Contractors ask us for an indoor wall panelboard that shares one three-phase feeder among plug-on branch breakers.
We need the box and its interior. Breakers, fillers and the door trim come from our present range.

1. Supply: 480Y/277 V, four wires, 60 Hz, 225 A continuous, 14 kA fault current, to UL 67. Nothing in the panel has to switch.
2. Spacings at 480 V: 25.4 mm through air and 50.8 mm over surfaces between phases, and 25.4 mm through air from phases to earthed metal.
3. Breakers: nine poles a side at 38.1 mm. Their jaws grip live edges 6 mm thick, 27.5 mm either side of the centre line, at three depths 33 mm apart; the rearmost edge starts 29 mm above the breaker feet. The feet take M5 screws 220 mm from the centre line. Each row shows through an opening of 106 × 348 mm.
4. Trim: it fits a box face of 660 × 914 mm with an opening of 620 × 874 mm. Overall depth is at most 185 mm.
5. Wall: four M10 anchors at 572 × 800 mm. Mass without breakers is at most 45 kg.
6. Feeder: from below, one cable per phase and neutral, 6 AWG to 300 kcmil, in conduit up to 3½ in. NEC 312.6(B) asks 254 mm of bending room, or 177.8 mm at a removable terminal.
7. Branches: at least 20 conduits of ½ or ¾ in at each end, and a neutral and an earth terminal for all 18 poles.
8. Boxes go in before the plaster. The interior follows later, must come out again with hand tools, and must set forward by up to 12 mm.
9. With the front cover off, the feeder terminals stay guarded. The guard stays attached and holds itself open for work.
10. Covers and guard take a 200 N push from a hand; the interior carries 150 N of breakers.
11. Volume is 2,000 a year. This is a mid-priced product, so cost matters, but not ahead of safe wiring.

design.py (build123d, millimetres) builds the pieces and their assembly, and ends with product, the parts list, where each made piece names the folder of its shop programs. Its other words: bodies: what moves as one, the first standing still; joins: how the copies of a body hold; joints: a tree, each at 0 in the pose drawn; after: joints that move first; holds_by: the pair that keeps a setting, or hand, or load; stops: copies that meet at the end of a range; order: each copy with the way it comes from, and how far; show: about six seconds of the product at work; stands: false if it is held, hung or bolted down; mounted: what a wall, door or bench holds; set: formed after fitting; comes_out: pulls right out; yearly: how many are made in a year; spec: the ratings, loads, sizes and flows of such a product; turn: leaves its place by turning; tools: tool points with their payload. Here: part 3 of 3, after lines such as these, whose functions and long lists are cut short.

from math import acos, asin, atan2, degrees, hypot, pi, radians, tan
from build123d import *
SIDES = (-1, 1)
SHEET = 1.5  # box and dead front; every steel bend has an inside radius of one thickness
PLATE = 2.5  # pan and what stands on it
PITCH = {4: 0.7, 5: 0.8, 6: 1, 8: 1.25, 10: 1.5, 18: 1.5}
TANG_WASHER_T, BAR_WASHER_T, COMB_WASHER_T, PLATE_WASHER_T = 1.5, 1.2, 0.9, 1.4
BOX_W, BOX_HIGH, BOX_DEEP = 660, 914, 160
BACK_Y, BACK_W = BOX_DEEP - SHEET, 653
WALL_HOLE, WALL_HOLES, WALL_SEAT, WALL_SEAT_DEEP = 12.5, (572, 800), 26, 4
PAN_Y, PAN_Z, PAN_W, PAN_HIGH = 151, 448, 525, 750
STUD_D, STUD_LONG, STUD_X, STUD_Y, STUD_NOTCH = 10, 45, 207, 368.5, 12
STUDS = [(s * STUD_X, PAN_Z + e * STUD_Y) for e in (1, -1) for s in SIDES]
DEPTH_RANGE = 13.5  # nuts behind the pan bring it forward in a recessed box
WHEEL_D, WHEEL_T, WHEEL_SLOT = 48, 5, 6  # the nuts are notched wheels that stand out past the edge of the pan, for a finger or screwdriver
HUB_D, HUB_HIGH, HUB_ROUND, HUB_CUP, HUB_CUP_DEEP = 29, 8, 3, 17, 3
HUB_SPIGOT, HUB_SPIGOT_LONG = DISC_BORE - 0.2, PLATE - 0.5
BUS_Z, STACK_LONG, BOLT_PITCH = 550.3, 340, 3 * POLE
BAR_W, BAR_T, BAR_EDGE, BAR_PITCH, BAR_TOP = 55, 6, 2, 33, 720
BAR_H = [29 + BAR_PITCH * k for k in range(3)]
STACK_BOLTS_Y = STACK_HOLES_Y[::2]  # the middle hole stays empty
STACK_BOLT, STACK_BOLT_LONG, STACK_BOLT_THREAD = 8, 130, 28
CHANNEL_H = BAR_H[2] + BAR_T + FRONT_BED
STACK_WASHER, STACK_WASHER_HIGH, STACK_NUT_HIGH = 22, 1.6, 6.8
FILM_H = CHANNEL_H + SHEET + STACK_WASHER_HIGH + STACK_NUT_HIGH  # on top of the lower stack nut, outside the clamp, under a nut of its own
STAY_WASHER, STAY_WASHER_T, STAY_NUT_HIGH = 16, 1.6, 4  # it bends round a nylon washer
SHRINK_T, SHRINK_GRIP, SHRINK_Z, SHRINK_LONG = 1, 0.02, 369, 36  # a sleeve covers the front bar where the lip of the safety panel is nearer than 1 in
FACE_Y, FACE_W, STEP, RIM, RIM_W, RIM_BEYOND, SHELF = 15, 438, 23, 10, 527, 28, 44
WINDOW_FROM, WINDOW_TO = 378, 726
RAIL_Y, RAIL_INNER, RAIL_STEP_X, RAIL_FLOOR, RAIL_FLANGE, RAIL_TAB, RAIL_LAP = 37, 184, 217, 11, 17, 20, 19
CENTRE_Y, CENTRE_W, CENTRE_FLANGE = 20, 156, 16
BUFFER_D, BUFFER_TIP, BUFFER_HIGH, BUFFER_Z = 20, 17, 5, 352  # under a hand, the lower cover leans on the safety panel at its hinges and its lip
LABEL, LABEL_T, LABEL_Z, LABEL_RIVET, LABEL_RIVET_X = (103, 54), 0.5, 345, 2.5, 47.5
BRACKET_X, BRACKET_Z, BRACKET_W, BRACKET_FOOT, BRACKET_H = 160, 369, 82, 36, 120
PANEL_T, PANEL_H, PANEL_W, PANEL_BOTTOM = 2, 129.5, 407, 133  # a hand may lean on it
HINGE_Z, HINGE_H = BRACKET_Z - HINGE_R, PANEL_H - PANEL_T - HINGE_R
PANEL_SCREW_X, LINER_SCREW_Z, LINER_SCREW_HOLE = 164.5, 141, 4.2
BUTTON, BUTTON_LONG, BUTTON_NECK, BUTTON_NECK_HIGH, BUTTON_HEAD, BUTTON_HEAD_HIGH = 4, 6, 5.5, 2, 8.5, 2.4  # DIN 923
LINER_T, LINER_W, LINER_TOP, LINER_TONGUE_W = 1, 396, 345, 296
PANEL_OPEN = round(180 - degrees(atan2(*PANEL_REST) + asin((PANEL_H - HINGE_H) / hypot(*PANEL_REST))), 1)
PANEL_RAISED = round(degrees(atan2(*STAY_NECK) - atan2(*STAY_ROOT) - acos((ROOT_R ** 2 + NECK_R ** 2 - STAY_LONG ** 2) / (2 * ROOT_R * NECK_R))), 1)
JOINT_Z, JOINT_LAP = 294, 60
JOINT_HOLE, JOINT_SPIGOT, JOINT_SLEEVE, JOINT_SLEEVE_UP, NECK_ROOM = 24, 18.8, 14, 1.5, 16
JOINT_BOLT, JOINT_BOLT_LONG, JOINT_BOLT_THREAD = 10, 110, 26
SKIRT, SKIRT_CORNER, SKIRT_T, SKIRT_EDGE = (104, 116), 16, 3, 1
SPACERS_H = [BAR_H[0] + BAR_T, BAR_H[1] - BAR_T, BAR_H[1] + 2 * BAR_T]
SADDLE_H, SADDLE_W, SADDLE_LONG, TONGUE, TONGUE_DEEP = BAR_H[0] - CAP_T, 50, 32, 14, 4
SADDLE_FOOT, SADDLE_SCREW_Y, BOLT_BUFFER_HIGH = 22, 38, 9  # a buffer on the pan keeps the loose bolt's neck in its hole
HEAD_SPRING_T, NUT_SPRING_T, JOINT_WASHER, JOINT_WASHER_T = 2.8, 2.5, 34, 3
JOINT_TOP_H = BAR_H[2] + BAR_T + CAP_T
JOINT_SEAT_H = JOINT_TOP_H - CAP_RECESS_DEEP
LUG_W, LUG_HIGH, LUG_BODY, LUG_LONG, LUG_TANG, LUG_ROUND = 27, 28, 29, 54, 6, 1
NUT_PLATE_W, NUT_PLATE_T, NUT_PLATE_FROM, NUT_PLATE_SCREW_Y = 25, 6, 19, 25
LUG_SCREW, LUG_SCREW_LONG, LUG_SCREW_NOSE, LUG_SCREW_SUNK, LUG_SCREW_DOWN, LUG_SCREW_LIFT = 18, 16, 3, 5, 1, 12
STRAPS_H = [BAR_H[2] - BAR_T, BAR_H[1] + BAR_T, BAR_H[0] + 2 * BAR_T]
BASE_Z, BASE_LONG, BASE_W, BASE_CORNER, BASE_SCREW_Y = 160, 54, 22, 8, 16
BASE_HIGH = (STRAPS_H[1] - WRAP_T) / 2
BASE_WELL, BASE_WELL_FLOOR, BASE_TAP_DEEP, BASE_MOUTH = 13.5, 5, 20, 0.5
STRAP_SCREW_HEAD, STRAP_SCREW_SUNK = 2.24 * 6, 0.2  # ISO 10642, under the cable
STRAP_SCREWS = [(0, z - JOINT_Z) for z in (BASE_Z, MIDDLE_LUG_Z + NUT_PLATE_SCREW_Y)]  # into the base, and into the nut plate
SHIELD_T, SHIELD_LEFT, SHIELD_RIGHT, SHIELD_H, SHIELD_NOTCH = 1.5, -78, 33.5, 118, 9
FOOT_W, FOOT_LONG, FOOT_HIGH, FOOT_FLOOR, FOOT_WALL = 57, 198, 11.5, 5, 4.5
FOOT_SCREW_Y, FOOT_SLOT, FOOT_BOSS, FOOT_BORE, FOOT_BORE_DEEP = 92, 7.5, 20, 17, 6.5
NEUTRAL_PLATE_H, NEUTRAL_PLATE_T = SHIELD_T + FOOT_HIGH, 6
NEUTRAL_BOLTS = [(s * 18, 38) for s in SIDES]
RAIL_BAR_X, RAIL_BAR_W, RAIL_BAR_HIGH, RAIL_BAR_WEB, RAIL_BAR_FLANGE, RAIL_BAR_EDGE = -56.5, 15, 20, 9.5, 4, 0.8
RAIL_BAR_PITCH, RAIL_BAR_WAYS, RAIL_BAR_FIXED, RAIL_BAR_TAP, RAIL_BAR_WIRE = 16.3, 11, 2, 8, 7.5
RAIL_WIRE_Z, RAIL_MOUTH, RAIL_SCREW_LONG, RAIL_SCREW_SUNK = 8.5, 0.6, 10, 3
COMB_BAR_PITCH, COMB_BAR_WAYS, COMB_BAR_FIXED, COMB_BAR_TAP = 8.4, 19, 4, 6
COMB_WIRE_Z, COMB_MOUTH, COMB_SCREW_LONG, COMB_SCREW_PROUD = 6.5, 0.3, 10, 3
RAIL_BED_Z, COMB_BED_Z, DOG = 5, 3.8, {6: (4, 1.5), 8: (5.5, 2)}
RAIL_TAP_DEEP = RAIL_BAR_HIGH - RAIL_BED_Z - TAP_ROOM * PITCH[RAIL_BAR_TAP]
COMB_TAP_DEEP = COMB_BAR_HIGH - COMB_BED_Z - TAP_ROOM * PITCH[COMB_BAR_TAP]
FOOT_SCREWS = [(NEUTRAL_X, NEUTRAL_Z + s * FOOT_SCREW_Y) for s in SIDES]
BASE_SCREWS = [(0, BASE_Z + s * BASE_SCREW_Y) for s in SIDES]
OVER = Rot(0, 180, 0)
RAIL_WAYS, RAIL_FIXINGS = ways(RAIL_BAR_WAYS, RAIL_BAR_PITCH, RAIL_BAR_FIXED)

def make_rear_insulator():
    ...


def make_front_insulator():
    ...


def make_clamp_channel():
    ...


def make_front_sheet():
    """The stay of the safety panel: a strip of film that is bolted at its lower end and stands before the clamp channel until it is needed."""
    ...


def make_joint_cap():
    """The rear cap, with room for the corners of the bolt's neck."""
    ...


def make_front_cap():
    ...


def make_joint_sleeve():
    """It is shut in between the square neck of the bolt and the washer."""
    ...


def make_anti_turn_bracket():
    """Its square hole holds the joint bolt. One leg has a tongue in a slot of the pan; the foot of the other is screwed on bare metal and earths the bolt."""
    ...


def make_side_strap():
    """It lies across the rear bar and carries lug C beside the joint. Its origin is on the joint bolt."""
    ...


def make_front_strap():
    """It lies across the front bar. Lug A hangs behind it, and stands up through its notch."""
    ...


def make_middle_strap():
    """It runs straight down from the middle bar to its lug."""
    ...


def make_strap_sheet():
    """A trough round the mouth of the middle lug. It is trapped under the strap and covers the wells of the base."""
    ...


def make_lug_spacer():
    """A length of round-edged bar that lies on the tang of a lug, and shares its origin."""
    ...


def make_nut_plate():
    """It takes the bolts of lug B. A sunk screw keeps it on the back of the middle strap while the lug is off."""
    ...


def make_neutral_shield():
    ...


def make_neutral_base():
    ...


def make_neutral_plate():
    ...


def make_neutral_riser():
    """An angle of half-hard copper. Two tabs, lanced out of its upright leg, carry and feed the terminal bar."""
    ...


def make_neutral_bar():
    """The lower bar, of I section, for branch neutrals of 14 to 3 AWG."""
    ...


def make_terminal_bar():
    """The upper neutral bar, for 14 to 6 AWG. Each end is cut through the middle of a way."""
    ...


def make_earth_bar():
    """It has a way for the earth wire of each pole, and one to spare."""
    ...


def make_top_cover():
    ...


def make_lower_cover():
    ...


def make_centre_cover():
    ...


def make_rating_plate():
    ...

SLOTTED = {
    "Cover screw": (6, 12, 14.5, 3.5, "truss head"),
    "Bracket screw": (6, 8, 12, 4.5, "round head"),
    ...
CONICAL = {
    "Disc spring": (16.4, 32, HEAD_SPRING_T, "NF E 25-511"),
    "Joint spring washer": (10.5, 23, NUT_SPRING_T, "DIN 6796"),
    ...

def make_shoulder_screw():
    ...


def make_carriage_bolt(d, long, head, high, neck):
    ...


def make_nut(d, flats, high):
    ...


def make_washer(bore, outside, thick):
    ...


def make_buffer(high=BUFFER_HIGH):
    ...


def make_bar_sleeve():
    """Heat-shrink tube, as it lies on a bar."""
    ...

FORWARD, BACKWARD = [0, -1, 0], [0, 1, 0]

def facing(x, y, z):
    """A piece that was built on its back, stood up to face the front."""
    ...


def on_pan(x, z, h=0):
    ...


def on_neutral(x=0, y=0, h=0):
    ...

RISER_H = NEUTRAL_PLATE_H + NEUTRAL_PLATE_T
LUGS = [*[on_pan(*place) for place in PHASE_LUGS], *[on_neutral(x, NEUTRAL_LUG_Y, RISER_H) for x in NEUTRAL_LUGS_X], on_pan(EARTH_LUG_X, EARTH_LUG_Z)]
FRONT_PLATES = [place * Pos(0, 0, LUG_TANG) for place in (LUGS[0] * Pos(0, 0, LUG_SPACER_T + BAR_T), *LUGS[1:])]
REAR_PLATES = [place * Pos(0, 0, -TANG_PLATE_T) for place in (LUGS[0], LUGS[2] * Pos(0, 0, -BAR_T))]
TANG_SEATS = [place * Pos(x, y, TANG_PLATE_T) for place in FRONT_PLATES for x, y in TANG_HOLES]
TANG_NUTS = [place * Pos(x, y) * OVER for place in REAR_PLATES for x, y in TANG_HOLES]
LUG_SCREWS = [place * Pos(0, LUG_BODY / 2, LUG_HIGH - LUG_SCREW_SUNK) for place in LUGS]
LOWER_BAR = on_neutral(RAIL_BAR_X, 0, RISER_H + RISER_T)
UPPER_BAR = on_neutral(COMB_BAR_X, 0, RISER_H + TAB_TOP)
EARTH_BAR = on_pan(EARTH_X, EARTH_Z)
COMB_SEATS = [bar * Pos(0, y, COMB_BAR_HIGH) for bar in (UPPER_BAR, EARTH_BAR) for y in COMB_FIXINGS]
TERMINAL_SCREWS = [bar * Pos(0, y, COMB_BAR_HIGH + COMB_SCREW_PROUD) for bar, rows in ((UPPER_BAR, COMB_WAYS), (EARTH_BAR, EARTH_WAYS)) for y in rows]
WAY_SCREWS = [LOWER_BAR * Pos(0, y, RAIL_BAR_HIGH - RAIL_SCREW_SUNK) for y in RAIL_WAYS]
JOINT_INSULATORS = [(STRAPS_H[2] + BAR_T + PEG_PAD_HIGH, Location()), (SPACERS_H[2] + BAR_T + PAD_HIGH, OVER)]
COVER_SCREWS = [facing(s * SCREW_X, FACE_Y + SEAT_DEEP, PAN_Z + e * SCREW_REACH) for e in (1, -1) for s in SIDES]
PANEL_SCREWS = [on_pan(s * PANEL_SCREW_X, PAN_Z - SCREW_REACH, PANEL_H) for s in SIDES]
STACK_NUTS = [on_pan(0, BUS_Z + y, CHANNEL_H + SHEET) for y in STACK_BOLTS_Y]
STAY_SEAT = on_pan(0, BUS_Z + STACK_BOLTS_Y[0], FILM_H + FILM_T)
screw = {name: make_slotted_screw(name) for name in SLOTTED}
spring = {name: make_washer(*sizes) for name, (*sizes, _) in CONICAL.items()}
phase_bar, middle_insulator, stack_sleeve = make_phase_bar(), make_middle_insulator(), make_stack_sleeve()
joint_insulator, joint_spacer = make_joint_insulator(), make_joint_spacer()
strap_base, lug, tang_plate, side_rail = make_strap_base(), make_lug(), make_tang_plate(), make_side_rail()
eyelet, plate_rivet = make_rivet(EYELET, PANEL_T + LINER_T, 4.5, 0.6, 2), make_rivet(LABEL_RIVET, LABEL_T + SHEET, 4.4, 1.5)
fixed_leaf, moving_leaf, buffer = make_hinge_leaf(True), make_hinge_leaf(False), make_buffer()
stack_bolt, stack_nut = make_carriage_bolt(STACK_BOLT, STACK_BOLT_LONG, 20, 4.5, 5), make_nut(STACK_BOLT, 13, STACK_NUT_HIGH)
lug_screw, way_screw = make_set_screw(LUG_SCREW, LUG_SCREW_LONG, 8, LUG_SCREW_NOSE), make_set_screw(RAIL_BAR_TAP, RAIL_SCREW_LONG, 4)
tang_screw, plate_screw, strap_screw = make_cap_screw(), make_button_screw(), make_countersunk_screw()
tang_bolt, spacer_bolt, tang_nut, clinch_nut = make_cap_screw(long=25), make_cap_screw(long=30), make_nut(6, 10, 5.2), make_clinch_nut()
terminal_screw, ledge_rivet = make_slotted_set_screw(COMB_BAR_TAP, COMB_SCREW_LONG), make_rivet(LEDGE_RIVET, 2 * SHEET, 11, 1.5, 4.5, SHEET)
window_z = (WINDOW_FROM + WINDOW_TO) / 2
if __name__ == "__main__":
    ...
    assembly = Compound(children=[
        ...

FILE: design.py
        on_pan(0, LINER_SCREW_Z, PANEL_H) * make_shoulder_screw(),  # Liner screw-1
        on_pan(0, LINER_SCREW_Z, PANEL_H - PANEL_T - LINER_T) * OVER * make_nut(BUTTON, 7, 2),  # Liner nut-1
        *[place * screw["Panel screw"] for place in PANEL_SCREWS],  # Panel screw

        on_pan(0, BUS_Z) * make_rear_insulator(),  # Rear insulator-1
        *[on_pan(0, BUS_Z, h) * phase_bar for h in BAR_H],  # Phase bar
        on_pan(0, SHRINK_Z, BAR_H[2] + BAR_T / 2) * make_bar_sleeve(),  # Bar sleeve-1
        *[on_pan(0, BUS_Z, h + BAR_T) * middle_insulator for h in BAR_H[:2]],  # Middle insulator
        on_pan(0, BUS_Z, BAR_H[2] + BAR_T) * make_front_insulator(),  # Front insulator-1
        on_pan(0, BUS_Z, CHANNEL_H) * make_clamp_channel(),  # Clamp channel-1

        *[on_pan(0, BUS_Z + y, -PLATE) * OVER * stack_bolt for y in STACK_BOLTS_Y],  # Stack bolt
        *[on_pan(0, BUS_Z + y, PLATE) * stack_sleeve for y in STACK_BOLTS_Y],  # Stack sleeve
        *[place * spring["Stack washer"] for place in STACK_NUTS],  # Stack washer
        *[place * Pos(0, 0, STACK_WASHER_HIGH) * stack_nut for place in STACK_NUTS],  # Stack nut
        on_pan(0, BUS_Z, FILM_H) * make_front_sheet(),  # Front sheet-1
        STAY_SEAT * make_washer(8.4, STAY_WASHER, STAY_WASHER_T),  # Stay washer-1
        STAY_SEAT * Pos(0, 0, STAY_WASHER_T) * make_nut(STACK_BOLT, 13, STAY_NUT_HIGH),  # Stay nut-1

        on_pan(0, JOINT_Z) * Rot(0, 0, 90) * make_anti_turn_bracket(),  # Anti turn bracket-1
        on_pan(0, JOINT_Z) * OVER * make_buffer(BOLT_BUFFER_HIGH),  # Bolt buffer-1
        on_pan(0, JOINT_Z, SADDLE_H - PLATE - HEAD_SPRING_T) * OVER * make_carriage_bolt(JOINT_BOLT, JOINT_BOLT_LONG, 24, 5, 6),  # Joint bolt-1
        on_pan(0, JOINT_Z, SADDLE_H - PLATE) * OVER * spring["Disc spring"],  # Disc spring-1
        on_pan(0, JOINT_Z, SADDLE_H + JOINT_SLEEVE_UP) * make_joint_sleeve(),  # Joint sleeve-1
        on_pan(0, JOINT_Z, SADDLE_H + SKIRT_T / 2) * make_joint_cap(),  # Joint cap-1
        *[on_pan(0, JOINT_Z, h + SKIRT_T / 2) * turn * joint_insulator for h, turn in JOINT_INSULATORS],  # Joint insulator
        *[on_pan(0, JOINT_Z, h) * joint_spacer for h in SPACERS_H],  # Joint spacer
        on_pan(0, JOINT_Z, JOINT_TOP_H - SKIRT_T / 2) * OVER * make_front_cap(),  # Front cap-1
        on_pan(0, JOINT_Z, JOINT_SEAT_H) * make_washer(11, JOINT_WASHER, JOINT_WASHER_T),  # Joint washer-1
        on_pan(0, JOINT_Z, JOINT_SEAT_H + JOINT_WASHER_T) * spring["Joint spring washer"],  # Joint spring washer-1
        on_pan(0, JOINT_Z, JOINT_SEAT_H + JOINT_WASHER_T + NUT_SPRING_T) * make_nut(10, 16, 8.4),  # Joint nut-1
        on_pan(0, JOINT_Z, STRAPS_H[0]) * Rot(0, 0, -90) * make_front_strap(),  # Front strap-1
        on_pan(0, JOINT_Z, STRAPS_H[2]) * Rot(0, 0, 90) * make_side_strap(),  # Side strap-1
        on_pan(0, JOINT_Z, STRAPS_H[1]) * make_middle_strap(),  # Middle strap-1
        *[on_pan(0, BASE_Z, h) * strap_base for h in (0, BASE_HIGH)],  # Strap base
        *[on_pan(x, z, BASE_HIGH + BASE_WELL_FLOOR) * screw["Strap base screw"] for x, z in BASE_SCREWS],  # Strap base screw
        on_pan(0, BASE_Z, 2 * BASE_HIGH) * make_strap_sheet(),  # Strap sheet-1
        *[on_pan(x, JOINT_Z + y, STRAPS_H[1] + BAR_T - STRAP_SCREW_SUNK) * strap_screw for x, y in STRAP_SCREWS],  # Strap screw
        *[place * lug for place in LUGS],  # Lug
        LUGS[0] * Pos(0, 0, LUG_TANG) * make_lug_spacer(),  # Lug spacer-1
        LUGS[1] * Pos(0, 0, -BAR_T - NUT_PLATE_T) * make_nut_plate(),  # Nut plate-1
        *[place * tang_plate for place in FRONT_PLATES + REAR_PLATES],  # Tang plate
        *[place * lug_screw for place in LUG_SCREWS],  # Lug screw
        *[place * spring["Tang washer"] for place in TANG_SEATS],  # Tang washer
        *[place * Pos(0, 0, TANG_WASHER_T) * spacer_bolt for place in TANG_SEATS[:2]],  # Spacer bolt
        *[place * Pos(0, 0, TANG_WASHER_T) * tang_bolt for place in TANG_SEATS[2:6]],  # Tang bolt
        *[place * tang_nut for place in TANG_NUTS],  # Tang nut
        *[place * Pos(0, 0, TANG_WASHER_T) * tang_screw for place in TANG_SEATS[6:]],  # Tang screw

        on_neutral() * make_neutral_shield(),  # Neutral shield-1
        on_neutral(h=SHIELD_T) * make_neutral_base(),  # Neutral base-1
        *[on_pan(x, z, SHIELD_T + FOOT_FLOOR) * Rot(0, 0, 55) * screw["Neutral base screw"] for x, z in FOOT_SCREWS],  # Neutral base screw
        on_neutral(h=NEUTRAL_PLATE_H) * make_neutral_plate(),  # Neutral plate-1
        *[on_neutral(x, y, SHIELD_T + FOOT_BORE_DEEP) * OVER * spring["Neutral spring washer"] for x, y in NEUTRAL_BOLTS],  # Neutral spring washer
        *[on_neutral(x, y, SHIELD_T + FOOT_BORE_DEEP - PLATE_WASHER_T) * OVER * plate_screw for x, y in NEUTRAL_BOLTS],  # Neutral plate screw
        on_neutral(h=RISER_H) * make_neutral_riser(),  # Neutral riser-1
        LOWER_BAR * make_neutral_bar(),  # Neutral bar-1
        *[LOWER_BAR * Pos(0, y, RAIL_BAR_HIGH) * spring["Neutral bar washer"] for y in RAIL_FIXINGS],  # Neutral bar washer
        *[LOWER_BAR * Pos(0, y, RAIL_BAR_HIGH + BAR_WASHER_T) * Rot(0, 0, -60) * screw["Neutral bar screw"] for y in RAIL_FIXINGS],  # Neutral bar screw
        *[place * way_screw for place in WAY_SCREWS],  # Neutral set screw
        UPPER_BAR * make_terminal_bar(),  # Terminal bar-1
        EARTH_BAR * make_earth_bar(),  # Earth bar-1
        *[place * spring["Bar washer"] for place in COMB_SEATS],  # Bar washer
        *[place * Pos(0, 0, COMB_WASHER_T) * screw["Terminal bar screw"] for place in COMB_SEATS[:2]],  # Terminal bar screw
        *[place * Pos(0, 0, COMB_WASHER_T) * screw["Earth bar screw"] for place in COMB_SEATS[2:]],  # Earth bar screw
        *[place * Rot(0, 0, 60) * terminal_screw for place in TERMINAL_SCREWS],  # Terminal screw

        facing(0, FACE_Y, WINDOW_TO) * make_top_cover(),  # Top cover-1
        facing(0, FACE_Y, WINDOW_FROM) * Rot(0, 0, 180) * make_lower_cover(),  # Lower cover-1
        *[facing(s * RAIL_INNER, RAIL_Y, window_z) * Rot(0, 0, 90 - 90 * s) * side_rail for s in SIDES],  # Side rail
        facing(0, CENTRE_Y, window_z) * make_centre_cover(),  # Centre cover-1
        *[facing(s * BRACKET_X, FACE_Y + SHEET, BUFFER_Z) * buffer for s in (*SIDES, 0)],  # Cover buffer
        facing(0, FACE_Y, LABEL_Z) * make_rating_plate(),  # Rating plate-1
        *[facing(s * LABEL_RIVET_X, FACE_Y - LABEL_T, LABEL_Z) * plate_rivet for s in SIDES],  # Plate rivet
        *[place * screw["Cover screw"] for place in COVER_SCREWS],  # Cover screw
    ])


# ---------------------------------------------------------------- product

def copies(name, last, first=1):
    return [f"{name}-{k}" for k in range(first, last + 1)]


def made(material, finish, *names, **more):
    return {name: {"folder": name.lower().replace(" ", "_"), "material": material, "finish": finish, **more} for name in names}


def male(d, start, end):
    return [{"male": True, "d": d, "pitch": PITCH[d], "from": [0, 0, -start], "to": [0, 0, -end]}]


def put(*names, way=FORWARD, travel=170):
    return {"put": [n for name in names for n in ([name] if isinstance(name, str) else name)], "from": way, "travel": travel}


def group(name, first, *steps):
    return {"group": name, "steps": [{"put": [first]}, *steps]}


def bolt_lug(k, bolts):
    return put(f"Tang plate-{k}"), put(copies("Tang washer", 2 * k, 2 * k - 1)), put(bolts)


def nut_lug(k):
    return put(f"Tang plate-{len(LUGS) + k}", way=BACKWARD), put(copies("Tang nut", 2 * k, 2 * k - 1), way=BACKWARD)


def screw_joint(name, on, place, pitch, lift, sink=0, **more):
    return {"name": name, "type": "screw", "on": on, "moves": name, "at": list(place.position), "axis": FORWARD,
            "pitch": pitch, "range": [-360 * sink / pitch, 360 * lift / pitch], **more}


def each(name, count, value):
    return {f"{name} {k}": value for k in range(1, count + 1)}


BOX_GREY, PAN_GREY, FRONT_GREY, RED = "#74767c paint", "#7d8280 paint", "#9a9da0 paint", "#d81e28 plastic"
YELLOW_ZINC, TIN = "yellow zinc", "tin"
COVER_SCREW_LIFT, PANEL_SCREW_LIFT, FRONT_OFF, FRONT_ASIDE = 12, 10, 120, 150
RAIL_SCREW_IN, COMB_SCREW_IN = RAIL_SCREW_LONG + RAIL_SCREW_SUNK, COMB_SCREW_LONG - COMB_SCREW_PROUD
RAIL_DOG, COMB_DOG = DOG[RAIL_BAR_TAP][1], DOG[COMB_BAR_TAP][1]
COVER_SCREWS_OUT = each("cover screw", 4, 360 * COVER_SCREW_LIFT / PITCH[6])
PANEL_SCREWS_OUT = each("panel screw", 2, 360 * PANEL_SCREW_LIFT / PITCH[5])
DISCS_OUT = each("disc", 4, 360 * DEPTH_RANGE / PITCH[STUD_D])
UNCOVERED = {**COVER_SCREWS_OUT, "dead front.slide": FRONT_OFF, "dead front.turn": FRONT_ASIDE}
LUGS_BARE = {**UNCOVERED, **PANEL_SCREWS_OUT, "safety panel": PANEL_RAISED}
HINGE = "friction piano hinge 40 x 1, pin 3, 0.3 N m, cut to 82 long, steel, unpunched"

product = {
    "name": "three-phase panelboard, 225 A, 480Y/277 V, main lugs",
    "yearly": 2000,
    "pieces": {
        **made("steel DC01", BOX_GREY, "Back", "Bottom wall", "Top wall", "Side wall", "Ledge"),
        **made("steel DC01", PAN_GREY, "Pan", "Barrier bracket"),
        **made("mild steel S235", FRONT_GREY, "End barrier", "Safety panel"),  # a hand would strain DC01 too far here
        **made("steel DC01", FRONT_GREY, "Panel bracket", "Clamp channel",
               "Top cover", "Lower cover", "Side rail", "Centre cover"),
        **made("steel DC01", YELLOW_ZINC, "Notched disc", "Anti turn bracket"),
        **made("cold-heading steel C10C", YELLOW_ZINC, "Disc hub",
               threads=[{"male": False, "d": STUD_D, "pitch": PITCH[STUD_D], "from": [0, 0, HUB_HIGH - HUB_CUP_DEEP], "to": [0, 0, -HUB_SPIGOT_LONG]}]),
        **made("mild steel S235", YELLOW_ZINC, "Elevating nut",
               threads=[{"male": False, "d": STUD_D, "pitch": PITCH[STUD_D], "from": [0, 0, WHEEL_T], "to": [0, 0, 0]}]),
        **made("mild steel S235", "zinc steel", "Tang plate", "Nut plate"),
        **made("aluminium 1050-H14", "#e6d2b0 paint", "Rating plate"),
        **made("aluminium 6101-T6", TIN, "Phase bar", "Joint spacer", "Front strap", "Side strap", "Middle strap", "Neutral plate", "Lug", "Lug spacer",
               "Neutral bar", "Terminal bar", "Earth bar"),
        **made("copper ETP", TIN, "Neutral riser"),  # it must be half hard, with a yield of 250 MPa, which the grade leaves open
        **made("BMC", RED, "Rear insulator", "Middle insulator", "Front insulator", "Joint insulator", "Joint cap", "Front cap", "Strap base"),
        **made("BMC", "#e0452f plastic", "Neutral base"),
        **made("GPO-3 laminate", "#cf3226 plastic", "Left lug barrier"),
        **made("GPO-3 laminate", "#a81c38 plastic", "Right lug barrier"),
        **made("filament-wound GRP", "#b9a56a plastic", "Stack sleeve", "Joint sleeve"),
        **made("vulcanised fibre", "#2c2a2b plastic", "Neutral shield", "Strap sheet", "Panel liner", "Bracket liner"),
        **made("polyester film", "#a5a99e plastic", "Front sheet", flexible=True),
        **{name: {"bought": f"slotted {kind} screw M{d} x {long}, zinc plated", "material": "mild steel",
                  "finish": "zinc steel" if name in ("Cover screw", "Bracket screw", "Panel screw", "Terminal bar screw") else YELLOW_ZINC, "threads": male(d, 0, long)}
           for name, (d, long, _, _, kind) in SLOTTED.items()},
        **{name: {"bought": f"conical spring washer {bore} x {outside} x {thick}, {standard}", "material": "spring steel",
                  "finish": YELLOW_ZINC if name in ("Stack washer", "Neutral bar washer") else "zinc steel"}
           for name, (bore, outside, thick, standard) in CONICAL.items()},
        # The heads of box and ledge rivets are painted once they are set
        "Box rivet": {"bought": "steel blind rivet 4 x 8, dome, zinc steel, grip 2.5 to 4.5", "material": "mild steel", "finish": BOX_GREY, "grams": 1.3, "set": True},
        "Bracket rivet": {"bought": "steel blind rivet 4 x 10, dome, zinc steel, grip 4.5 to 6.5", "material": "mild steel", "finish": "zinc steel", "grams": 1.5, "set": True},
        "Ledge rivet": {"bought": "semi-tubular rivet 6 x 7, oval head, steel", "material": "mild steel", "finish": BOX_GREY, "grams": 1.6, "set": True},
        "Push rivet": {"bought": "nylon push rivet for a 6.5 hole, grip 3.5 to 4.5", "material": "PA6", "finish": "black plastic", "grams": 0.6},
        "Liner rivet": {"bought": "tubular rivet 3 x 0.5 x 5, DIN 7340, steel, grips 3.2", "material": "mild steel", "finish": "zinc steel", "grams": 0.2, "set": True},
        "Cover buffer": {"bought": "FOOT 20x5"},
        "Bolt buffer": {"bought": "FOOT 20x9"},
        "Bar sleeve": {"bought": "heat-shrink busbar tube 60/30, wall 1, polyolefin, 600 V, 125 C, cut to 36 long", "material": "LDPE", "finish": RED, "grams": 5},
        "Plate rivet": {"bought": "RIVET 2.5x2"},
        "Stud": {"bought": "projection weld screw M10 x 45, head 20 x 3, zinc plated", "material": "mild steel", "finish": YELLOW_ZINC, "grams": 30,
                 "threads": male(STUD_D, -SHEET, -STUD_LONG)},
        "Clinch nut": {"bought": "CLINCH M6"},
        "Liner screw": {"bought": "slotted pan head screw with shoulder M4 x 2 x 6, DIN 923, zinc plated", "material": "mild steel", "finish": YELLOW_ZINC, "grams": 2,
                        "threads": male(BUTTON, 0, BUTTON_LONG)},
        "Liner nut": {"bought": "ISO4035 M4"},
        "Fixed hinge leaf": {"bought": HINGE, "material": "mild steel", "finish": FRONT_GREY, "grams": 20},
        "Moving hinge leaf": {"bought": HINGE, "material": "mild steel", "finish": FRONT_GREY, "grams": 16},
        "Stack bolt": {"bought": "carriage bolt M8 x 130, DIN 603, class 8.8, zinc plated", "material": "zinc steel", "finish": YELLOW_ZINC, "grams": 55,
                       "threads": male(STACK_BOLT, STACK_BOLT_LONG - STACK_BOLT_THREAD, STACK_BOLT_LONG)},
        "Stack nut": {"bought": "ISO4032 M8", "material": "mild steel", "finish": YELLOW_ZINC},
        "Stay washer": {"bought": "NYLON M8"},
        "Stay nut": {"bought": "thin nut M8, DIN 439, zinc plated, precoated with thread lock", "material": "mild steel", "finish": "zinc steel", "grams": 3,
                     "threads": [{"male": False, "d": STACK_BOLT, "pitch": PITCH[STACK_BOLT], "from": [0, 0, 0], "to": [0, 0, STAY_NUT_HIGH]}]},
        "Joint bolt": {"bought": "carriage bolt M10 x 110, DIN 603, class 8.8, zinc plated", "material": "zinc steel", "finish": "zinc steel", "grams": 75,
                       "threads": male(JOINT_BOLT, JOINT_BOLT_LONG - JOINT_BOLT_THREAD, JOINT_BOLT_LONG)},
        "Joint washer": {"bought": "extra large washer ISO 7094, 11 x 34 x 3", "material": "zinc steel", "finish": "zinc steel", "grams": 19},
        "Joint nut": {"bought": "ISO4032 M10"},
        "Strap screw": {"bought": "ISO10642 M6x20", "finish": "zinc steel"},
        "Lug screw": {"bought": "wire binding socket set screw M18 x 1.5 x 16, tin-plated aluminium", "material": "aluminium", "finish": TIN, "grams": 9,
                      "threads": male(LUG_SCREW, 0, LUG_SCREW_LONG - LUG_SCREW_NOSE + PITCH[LUG_SCREW])},
        "Spacer bolt": {"bought": "ISO4762 M6x30", "finish": "zinc steel"},
        "Tang bolt": {"bought": "ISO4762 M6x25", "finish": "zinc steel"},
        "Tang nut": {"bought": "ISO4032 M6"},
        "Tang screw": {"bought": "ISO4762 M6x16", "finish": "zinc steel"},
        "Neutral plate screw": {"bought": "ISO7380 M8x16", "material": "mild steel", "finish": YELLOW_ZINC},
        "Neutral set screw": {"bought": "socket set screw M8 x 10, short dog point, zinc plated", "material": "zinc steel", "finish": "zinc steel", "grams": 2.6,
                              "threads": male(RAIL_BAR_TAP, 0, RAIL_SCREW_LONG - RAIL_DOG)},
        "Terminal screw": {"bought": "slotted set screw M6 x 10, short dog point, zinc plated", "material": "mild steel", "finish": YELLOW_ZINC, "grams": 1.7,
                           "threads": male(COMB_BAR_TAP, 0, COMB_SCREW_LONG - COMB_DOG)},
    },
    "bodies": {
        "box": ["Back-1"],
        "interior": [
            "Pan-1", *copies("Clinch nut", 6), "End barrier-1", *copies("Barrier bracket", 2), *copies("Bracket screw", 9), "Left lug barrier-1", "Right lug barrier-1",
            *copies("Push rivet", 4), *copies("Panel bracket", 2), "Bracket liner-1", *copies("Bracket rivet", 4), *copies("Fixed hinge leaf", 2),
            "Rear insulator-1", *copies("Phase bar", 3), "Bar sleeve-1", *copies("Middle insulator", 2), "Front insulator-1", "Clamp channel-1", "Front sheet-1",
            *copies("Stack bolt", 2), *copies("Stack sleeve", 2), *copies("Stack washer", 2), *copies("Stack nut", 2), "Stay washer-1", "Stay nut-1",
            "Anti turn bracket-1", "Bolt buffer-1", "Joint bolt-1", "Disc spring-1", "Joint sleeve-1", "Joint cap-1", "Front cap-1", *copies("Joint insulator", 2),
            *copies("Joint spacer", 3), "Joint washer-1", "Joint spring washer-1", "Joint nut-1", "Front strap-1", "Side strap-1", "Middle strap-1",
            *copies("Strap base", 2), *copies("Strap base screw", 2), "Strap sheet-1", *copies("Strap screw", 2), "Nut plate-1", *copies("Tang plate", 8),
            *copies("Lug", 6), "Lug spacer-1", *copies("Tang washer", 12), *copies("Spacer bolt", 2), *copies("Tang bolt", 4), *copies("Tang nut", 4), *copies("Tang screw", 6),
            "Neutral shield-1", "Neutral base-1", *copies("Neutral base screw", 2), "Neutral plate-1", *copies("Neutral plate screw", 2),
            "Neutral riser-1", "Neutral bar-1", *copies("Neutral bar washer", 2), *copies("Neutral bar screw", 2),
            *copies("Neutral spring washer", 2), "Terminal bar-1", *copies("Bar washer", 4), *copies("Terminal bar screw", 2), "Earth bar-1", *copies("Earth bar screw", 2)],
        "dead front": ["Top cover-1", "Lower cover-1", *copies("Side rail", 2), "Centre cover-1", "Rating plate-1", *copies("Plate rivet", 2),
                       *copies("Cover buffer", 3)],
        "safety panel": ["Safety panel-1", *copies("Moving hinge leaf", 2), "Panel liner-1", *copies("Liner rivet", 4), "Liner screw-1", "Liner nut-1"],
        **{f"disc {k}": [f"Notched disc-{k}", f"Disc hub-{k}"] for k in range(1, 5)},
        **{f"{name.lower()} {k}": [f"{name}-{k}"]
           for name, count in (("Elevating nut", 4), ("Cover screw", 4), ("Panel screw", 2), ("Lug screw", 6), ("Neutral set screw", 9), ("Terminal screw", 36))
           for k in range(1, count + 1)},
    },
    "joins": [
        *[[name, "Pan-1", "press"] for name in copies("Clinch nut", 6)],  # the sheet flows into a groove of their shanks
        *[[name, "Back-1", "weld"] for name in copies("Stud", 4)],  # projection welds
        *[[f"Disc hub-{k}", f"Notched disc-{k}", "weld"] for k in range(1, 5)],  # projection welds
        *[[name, sheet, "snap"] for k, side in ((1, "Left"), (2, "Right")) for name in copies("Push rivet", 2 * k, 2 * k - 1)
          for sheet in (f"{side} lug barrier-1", f"Barrier bracket-{k}")],
        ["Bracket liner-1", "Panel bracket-1", "glue"],
        *[[name, "Lower cover-1", "glue"] for name in copies("Cover buffer", 3)],
        ["Bolt buffer-1", "Pan-1", "glue"],
        ["Bar sleeve-1", "Phase bar-3", "press"],  # shrunk on
        # spot welds
        *[[name, cover, "weld"] for name in (*copies("Side rail", 2), "Centre cover-1") for cover in ("Top cover-1", "Lower cover-1")],
        *[[f"Fixed hinge leaf-{k}", f"Barrier bracket-{k}", "weld"] for k in (1, 2)],
        *[[f"Moving hinge leaf-{k}", "Safety panel-1", "weld"] for k in (1, 2)],
    ],
    "joints": [
        # Depth and elevating nuts have their range of adjustment; with the discs off, interior and nuts leave the studs
        {"name": "depth", "type": "slide", "on": "box", "moves": "interior", "at": [0, PAN_Y, PAN_Z], "axis": FORWARD, "range": [0, DEPTH_RANGE],
         "after": DISCS_OUT, "holds_by": ["Notched disc-1", "Pan-1"]},
        *[screw_joint(f"disc {k}", "box", on_pan(x, z), PITCH[STUD_D], STUD_LONG - BOX_DEEP + PAN_Y, comes_out=True) for k, (x, z) in enumerate(STUDS, 1)],
        *[screw_joint(f"elevating nut {k}", "box", facing(x, BACK_Y, z), PITCH[STUD_D], DEPTH_RANGE, after={**DISCS_OUT, "depth": DEPTH_RANGE})
          for k, (x, z) in enumerate(STUDS, 1)],
        {"name": "dead front", "type": "turn-slide", "on": "interior", "moves": "dead front", "at": [-BOX_W / 2, FACE_Y, PAN_Z], "axis": FORWARD,
         "about": [0, 0, -1], "range": {"slide": [0, FRONT_OFF], "turn": [0, FRONT_ASIDE]}, "comes_out": True, "after": COVER_SCREWS_OUT},
        *[screw_joint(f"cover screw {k}", "interior", place, PITCH[6], COVER_SCREW_LIFT, comes_out=True) for k, place in enumerate(COVER_SCREWS, 1)],
        # A hand raises the panel right up and puts the keyhole of the front sheet over the liner screw; let go, it hangs on this stay
        # at PANEL_RAISED and pulls with 14 N, where the film bears 250. The stay is only drawn unhooked
        {"name": "safety panel", "type": "hinge", "on": "interior", "moves": "safety panel", "at": [0, PAN_Y - HINGE_H, HINGE_Z], "axis": [-1, 0, 0],
         "range": [0, PANEL_OPEN], "after": {**UNCOVERED, **PANEL_SCREWS_OUT}, "holds_by": "hand"},
        *[screw_joint(f"panel screw {k}", "interior", place, PITCH[5], PANEL_SCREW_LIFT, comes_out=True, after=UNCOVERED)
          for k, place in enumerate(PANEL_SCREWS, 1)],
        *[screw_joint(f"lug screw {k}", "interior", place, PITCH[LUG_SCREW], LUG_SCREW_LONG + LUG_SCREW_SUNK, LUG_SCREW_DOWN, comes_out=True, after=LUGS_BARE)
          for k, place in enumerate(LUG_SCREWS, 1)],
        *[screw_joint(f"neutral set screw {k}", "interior", place, PITCH[RAIL_BAR_TAP], RAIL_SCREW_IN, RAIL_TAP_DEEP + RAIL_DOG - RAIL_SCREW_IN,
                      comes_out=True, after=LUGS_BARE) for k, place in enumerate(WAY_SCREWS, 1)],
        *[screw_joint(f"terminal screw {k}", "interior", place, PITCH[COMB_BAR_TAP], COMB_SCREW_IN, COMB_TAP_DEEP + COMB_DOG - COMB_SCREW_IN,
                      comes_out=True, after=LUGS_BARE) for k, place in enumerate(TERMINAL_SCREWS, 1)],
    ],
    "stops": [
        {"joint": "depth", "at": 0, "between": ["Pan-1", "Elevating nut-1"]},
        {"joint": "depth", "at": DEPTH_RANGE, "between": ["Pan-1", "Notched disc-1"]},
        {"joint": "dead front.slide", "at": 0, "between": ["Top cover-1", "End barrier-1"]},
        {"joint": "safety panel", "at": 0, "between": ["Safety panel-1", "Panel bracket-1"]},
        {"joint": "safety panel", "at": PANEL_OPEN, "between": ["Safety panel-1", "Stack bolt-1"]},
    ],
    "order": [
        {"put": ["Bottom wall-1"]},
        group("back", "Back-1", put(copies("Stud", 4), way=BACKWARD), put("Ledge-1"), put(copies("Ledge rivet", 2), way=BACKWARD)),
        put("@back", way=BACKWARD), put("Top wall-1", way=[0, 0, 1]), put(copies("Box rivet", 10), way=BACKWARD),
        put("Side wall-1", way=[-1, 0, 0]), put("Side wall-2", way=[1, 0, 0]), put(copies("Box rivet", 24, 11), way=BACKWARD),
        put(copies("Box rivet", 30, 25), way=[-1, 0, 0]), put(copies("Box rivet", 36, 31), way=[1, 0, 0]),
        put(copies("Elevating nut", 4)),
        group("joint bolt", "Anti turn bracket-1", put("Disc spring-1", way=BACKWARD), put("Joint bolt-1", way=BACKWARD), put("Joint sleeve-1")),
        group("front bar", "Phase bar-3", put("Bar sleeve-1", way=[0, 0, -1])),
        group("phase A", "Front strap-1", put("Lug spacer-1", way=BACKWARD), put("Lug-1", way=BACKWARD), *bolt_lug(1, copies("Spacer bolt", 2)), *nut_lug(1)),
        group("phase B", "Middle strap-1", put("Nut plate-1", way=BACKWARD), put("Strap screw-2")),
        group("phase C", "Side strap-1", put("Lug-3"), *bolt_lug(3, copies("Tang bolt", 4, 3)), *nut_lug(2)),
        group("neutral bar", "Neutral bar-1", put(copies("Neutral set screw", 9))),
        group("neutral", "Neutral base-1", put("Neutral plate-1"),
              put(copies("Neutral spring washer", 2), way=BACKWARD), put(copies("Neutral plate screw", 2), way=BACKWARD),
              put("Neutral riser-1"), put("@neutral bar", way=[-1, 0, 0]), put(copies("Neutral bar washer", 2)), put(copies("Neutral bar screw", 2)),
              put("Terminal bar-1"), put(copies("Bar washer", 2)), put(copies("Terminal bar screw", 2)), put(copies("Terminal screw", 17))),
        group("safety panel", "Safety panel-1",
              put("Fixed hinge leaf-1", "Moving hinge leaf-1", way=BACKWARD), put("Fixed hinge leaf-2", "Moving hinge leaf-2", way=BACKWARD),
              put(copies("Barrier bracket", 2), way=[0, 0, 1]), put("Panel liner-1", way=BACKWARD), put(copies("Liner rivet", 4)),
              put("Liner screw-1"), put("Liner nut-1", way=BACKWARD)),
        group("lined bracket", "Panel bracket-1", put("Bracket liner-1", way=[1, 0, 0])),

        group("interior", "Pan-1", put(copies("Clinch nut", 6), way=BACKWARD),
              put(copies("Stack bolt", 2), way=BACKWARD), put("Rear insulator-1"), put(copies("Stack sleeve", 2)),
              put("Bolt buffer-1"), put("@joint bolt"), put("Bracket screw-9"), put("Joint cap-1"),
              put("Strap base-1"), put("Strap base-2"), put(copies("Strap base screw", 2)), put("Strap sheet-1"),
              put("Phase bar-1"), put("Joint spacer-1"), put("@phase C"), put("Middle insulator-1"), put("Joint insulator-1"), put("Joint spacer-2"),
              put("Phase bar-2"), put("@phase B"), put("Middle insulator-2"), put("Joint spacer-3"), put("Joint insulator-2"),
              put("@phase A"), put("@front bar"), put("Front insulator-1"), put("Front cap-1"),
              put("Clamp channel-1"), put(copies("Stack washer", 2)), put(copies("Stack nut", 2)), put("Front sheet-1"), put("Stay washer-1"), put("Stay nut-1"),
              put("Joint washer-1"), put("Joint spring washer-1"), put("Joint nut-1"), put("Strap screw-1"),
              put("Neutral shield-1"), put("@neutral"), put(copies("Neutral base screw", 2)),
              put("Lug-2"), *bolt_lug(2, copies("Tang bolt", 2)), put("Lug-4"), *bolt_lug(4, copies("Tang screw", 2)),
              put("Lug-5"), *bolt_lug(5, copies("Tang screw", 4, 3)), put("Lug-6"), *bolt_lug(6, copies("Tang screw", 6, 5)), put(copies("Lug screw", 6)),
              put("Earth bar-1"), put(copies("Bar washer", 4, 3)), put(copies("Earth bar screw", 2)), put(copies("Terminal screw", 36, 18)),
              put("@lined bracket"), put("Panel bracket-2"), put(copies("Bracket rivet", 4), way=BACKWARD), put("End barrier-1", way=[0, 0, 1]),
              put("@safety panel"), put(copies("Bracket screw", 8)), put(copies("Panel screw", 2)),
              put("Left lug barrier-1", way=[-1, 0, 0], travel=280), put("Right lug barrier-1", way=[1, 0, 0], travel=280),
              put(copies("Push rivet", 4), way=[0, 0, 1], travel=30)),
        put("@interior"),
        *[step for k in range(1, 5) for step in (group(f"disc {k}", f"Notched disc-{k}", put(f"Disc hub-{k}")), put(f"@disc {k}"))],
        group("dead front", "Lower cover-1", put(copies("Side rail", 2), "Centre cover-1", way=[0, 0, 1]), put("Top cover-1", way=[0, 0, 1]),
              put("Rating plate-1"), put(copies("Plate rivet", 2)), put(copies("Cover buffer", 3), way=BACKWARD)),
        put("@dead front"), put(copies("Cover screw", 4)),
    ],
    "show": [
        {"move": COVER_SCREWS_OUT, "seconds": 0.8},
        {"move": {"dead front.slide": FRONT_OFF}, "seconds": 0.7},
        {"move": {"dead front.turn": FRONT_ASIDE}, "seconds": 1},
        {"move": PANEL_SCREWS_OUT, "seconds": 0.5},
        {"move": {"safety panel": PANEL_RAISED}, "seconds": 1.5},
        {"move": each("lug screw", 6, 360 * LUG_SCREW_LIFT / PITCH[LUG_SCREW]), "seconds": 1},
        {"move": {**DISCS_OUT, "depth": DEPTH_RANGE, **each("elevating nut", 4, DISCS_OUT["disc 1"])}, "seconds": 1},
    ],
    # Supply: 480Y/277 V, 60 Hz, 225 A, from a breaker upstream. Lugs 1 to 3 feed the front, middle and rear bar (phases A, B, C),
    # lugs 4 and 5 the neutral bars; the feeder's earth wire lands in lug 6, those of the branches on the earth bar.
    # It is sold unwired and without breakers, so it has no cables; it may be made live only with its trim on, and with breakers or fillers in both windows.
    # Earth: earth lug and bar, covers and brackets, joint bolt, pan, discs, studs, back and walls meet on bare metal.
    # Torques in N m: lug screws 31, joint 22, discs 10, stack 8, tangs and nut plate 6, neutral bar 5, neutral plate 3.3, covers and brackets 3,
    # terminal screws 2.8, panel screws 2, moulded bases 1.3, M4 1.2, stay nut 1.
    "stands": False,
    "mounted": ["Back-1"],
    "spec": {
        "size": [BOX_W, BOX_DEEP + WALL_SEAT_DEEP, BOX_HIGH],
        "grams": 37500,
        "volts": 480, "amps": 225, "hz": 60, "cooling": "AN",
        "ka": 14, "watts_lost": 20,
        "loads": [{"on": "Pan-1", "newtons": 150, "way": [0, 0, -1]},  # a full set of breakers
                  *[{"on": name, "newtons": 200, "way": BACKWARD} for name in ("Lower cover-1", "Centre cover-1", "Safety panel-1", "Terminal bar-1", "Lug-1")]],  # a hand
        "mates": [*[[bar, f"plug-on bus {BAR_W}x{BAR_T}"] for bar in copies("Phase bar", 3)], *[[name, "cable 300 kcmil"] for name in copies("Lug", 5)],
                  ["Lug-6", "cable 2 AWG"], ["Back-1", f"holes {WALL_HOLES[0]}"], ["Bottom wall-1", "conduit knockouts"], ["Pan-1", "breaker anchors"]],
        "swap": {"pull": FORWARD, "grip": "Pan-1", "release": "notched discs", "live": False, "tools": True},
    },
}
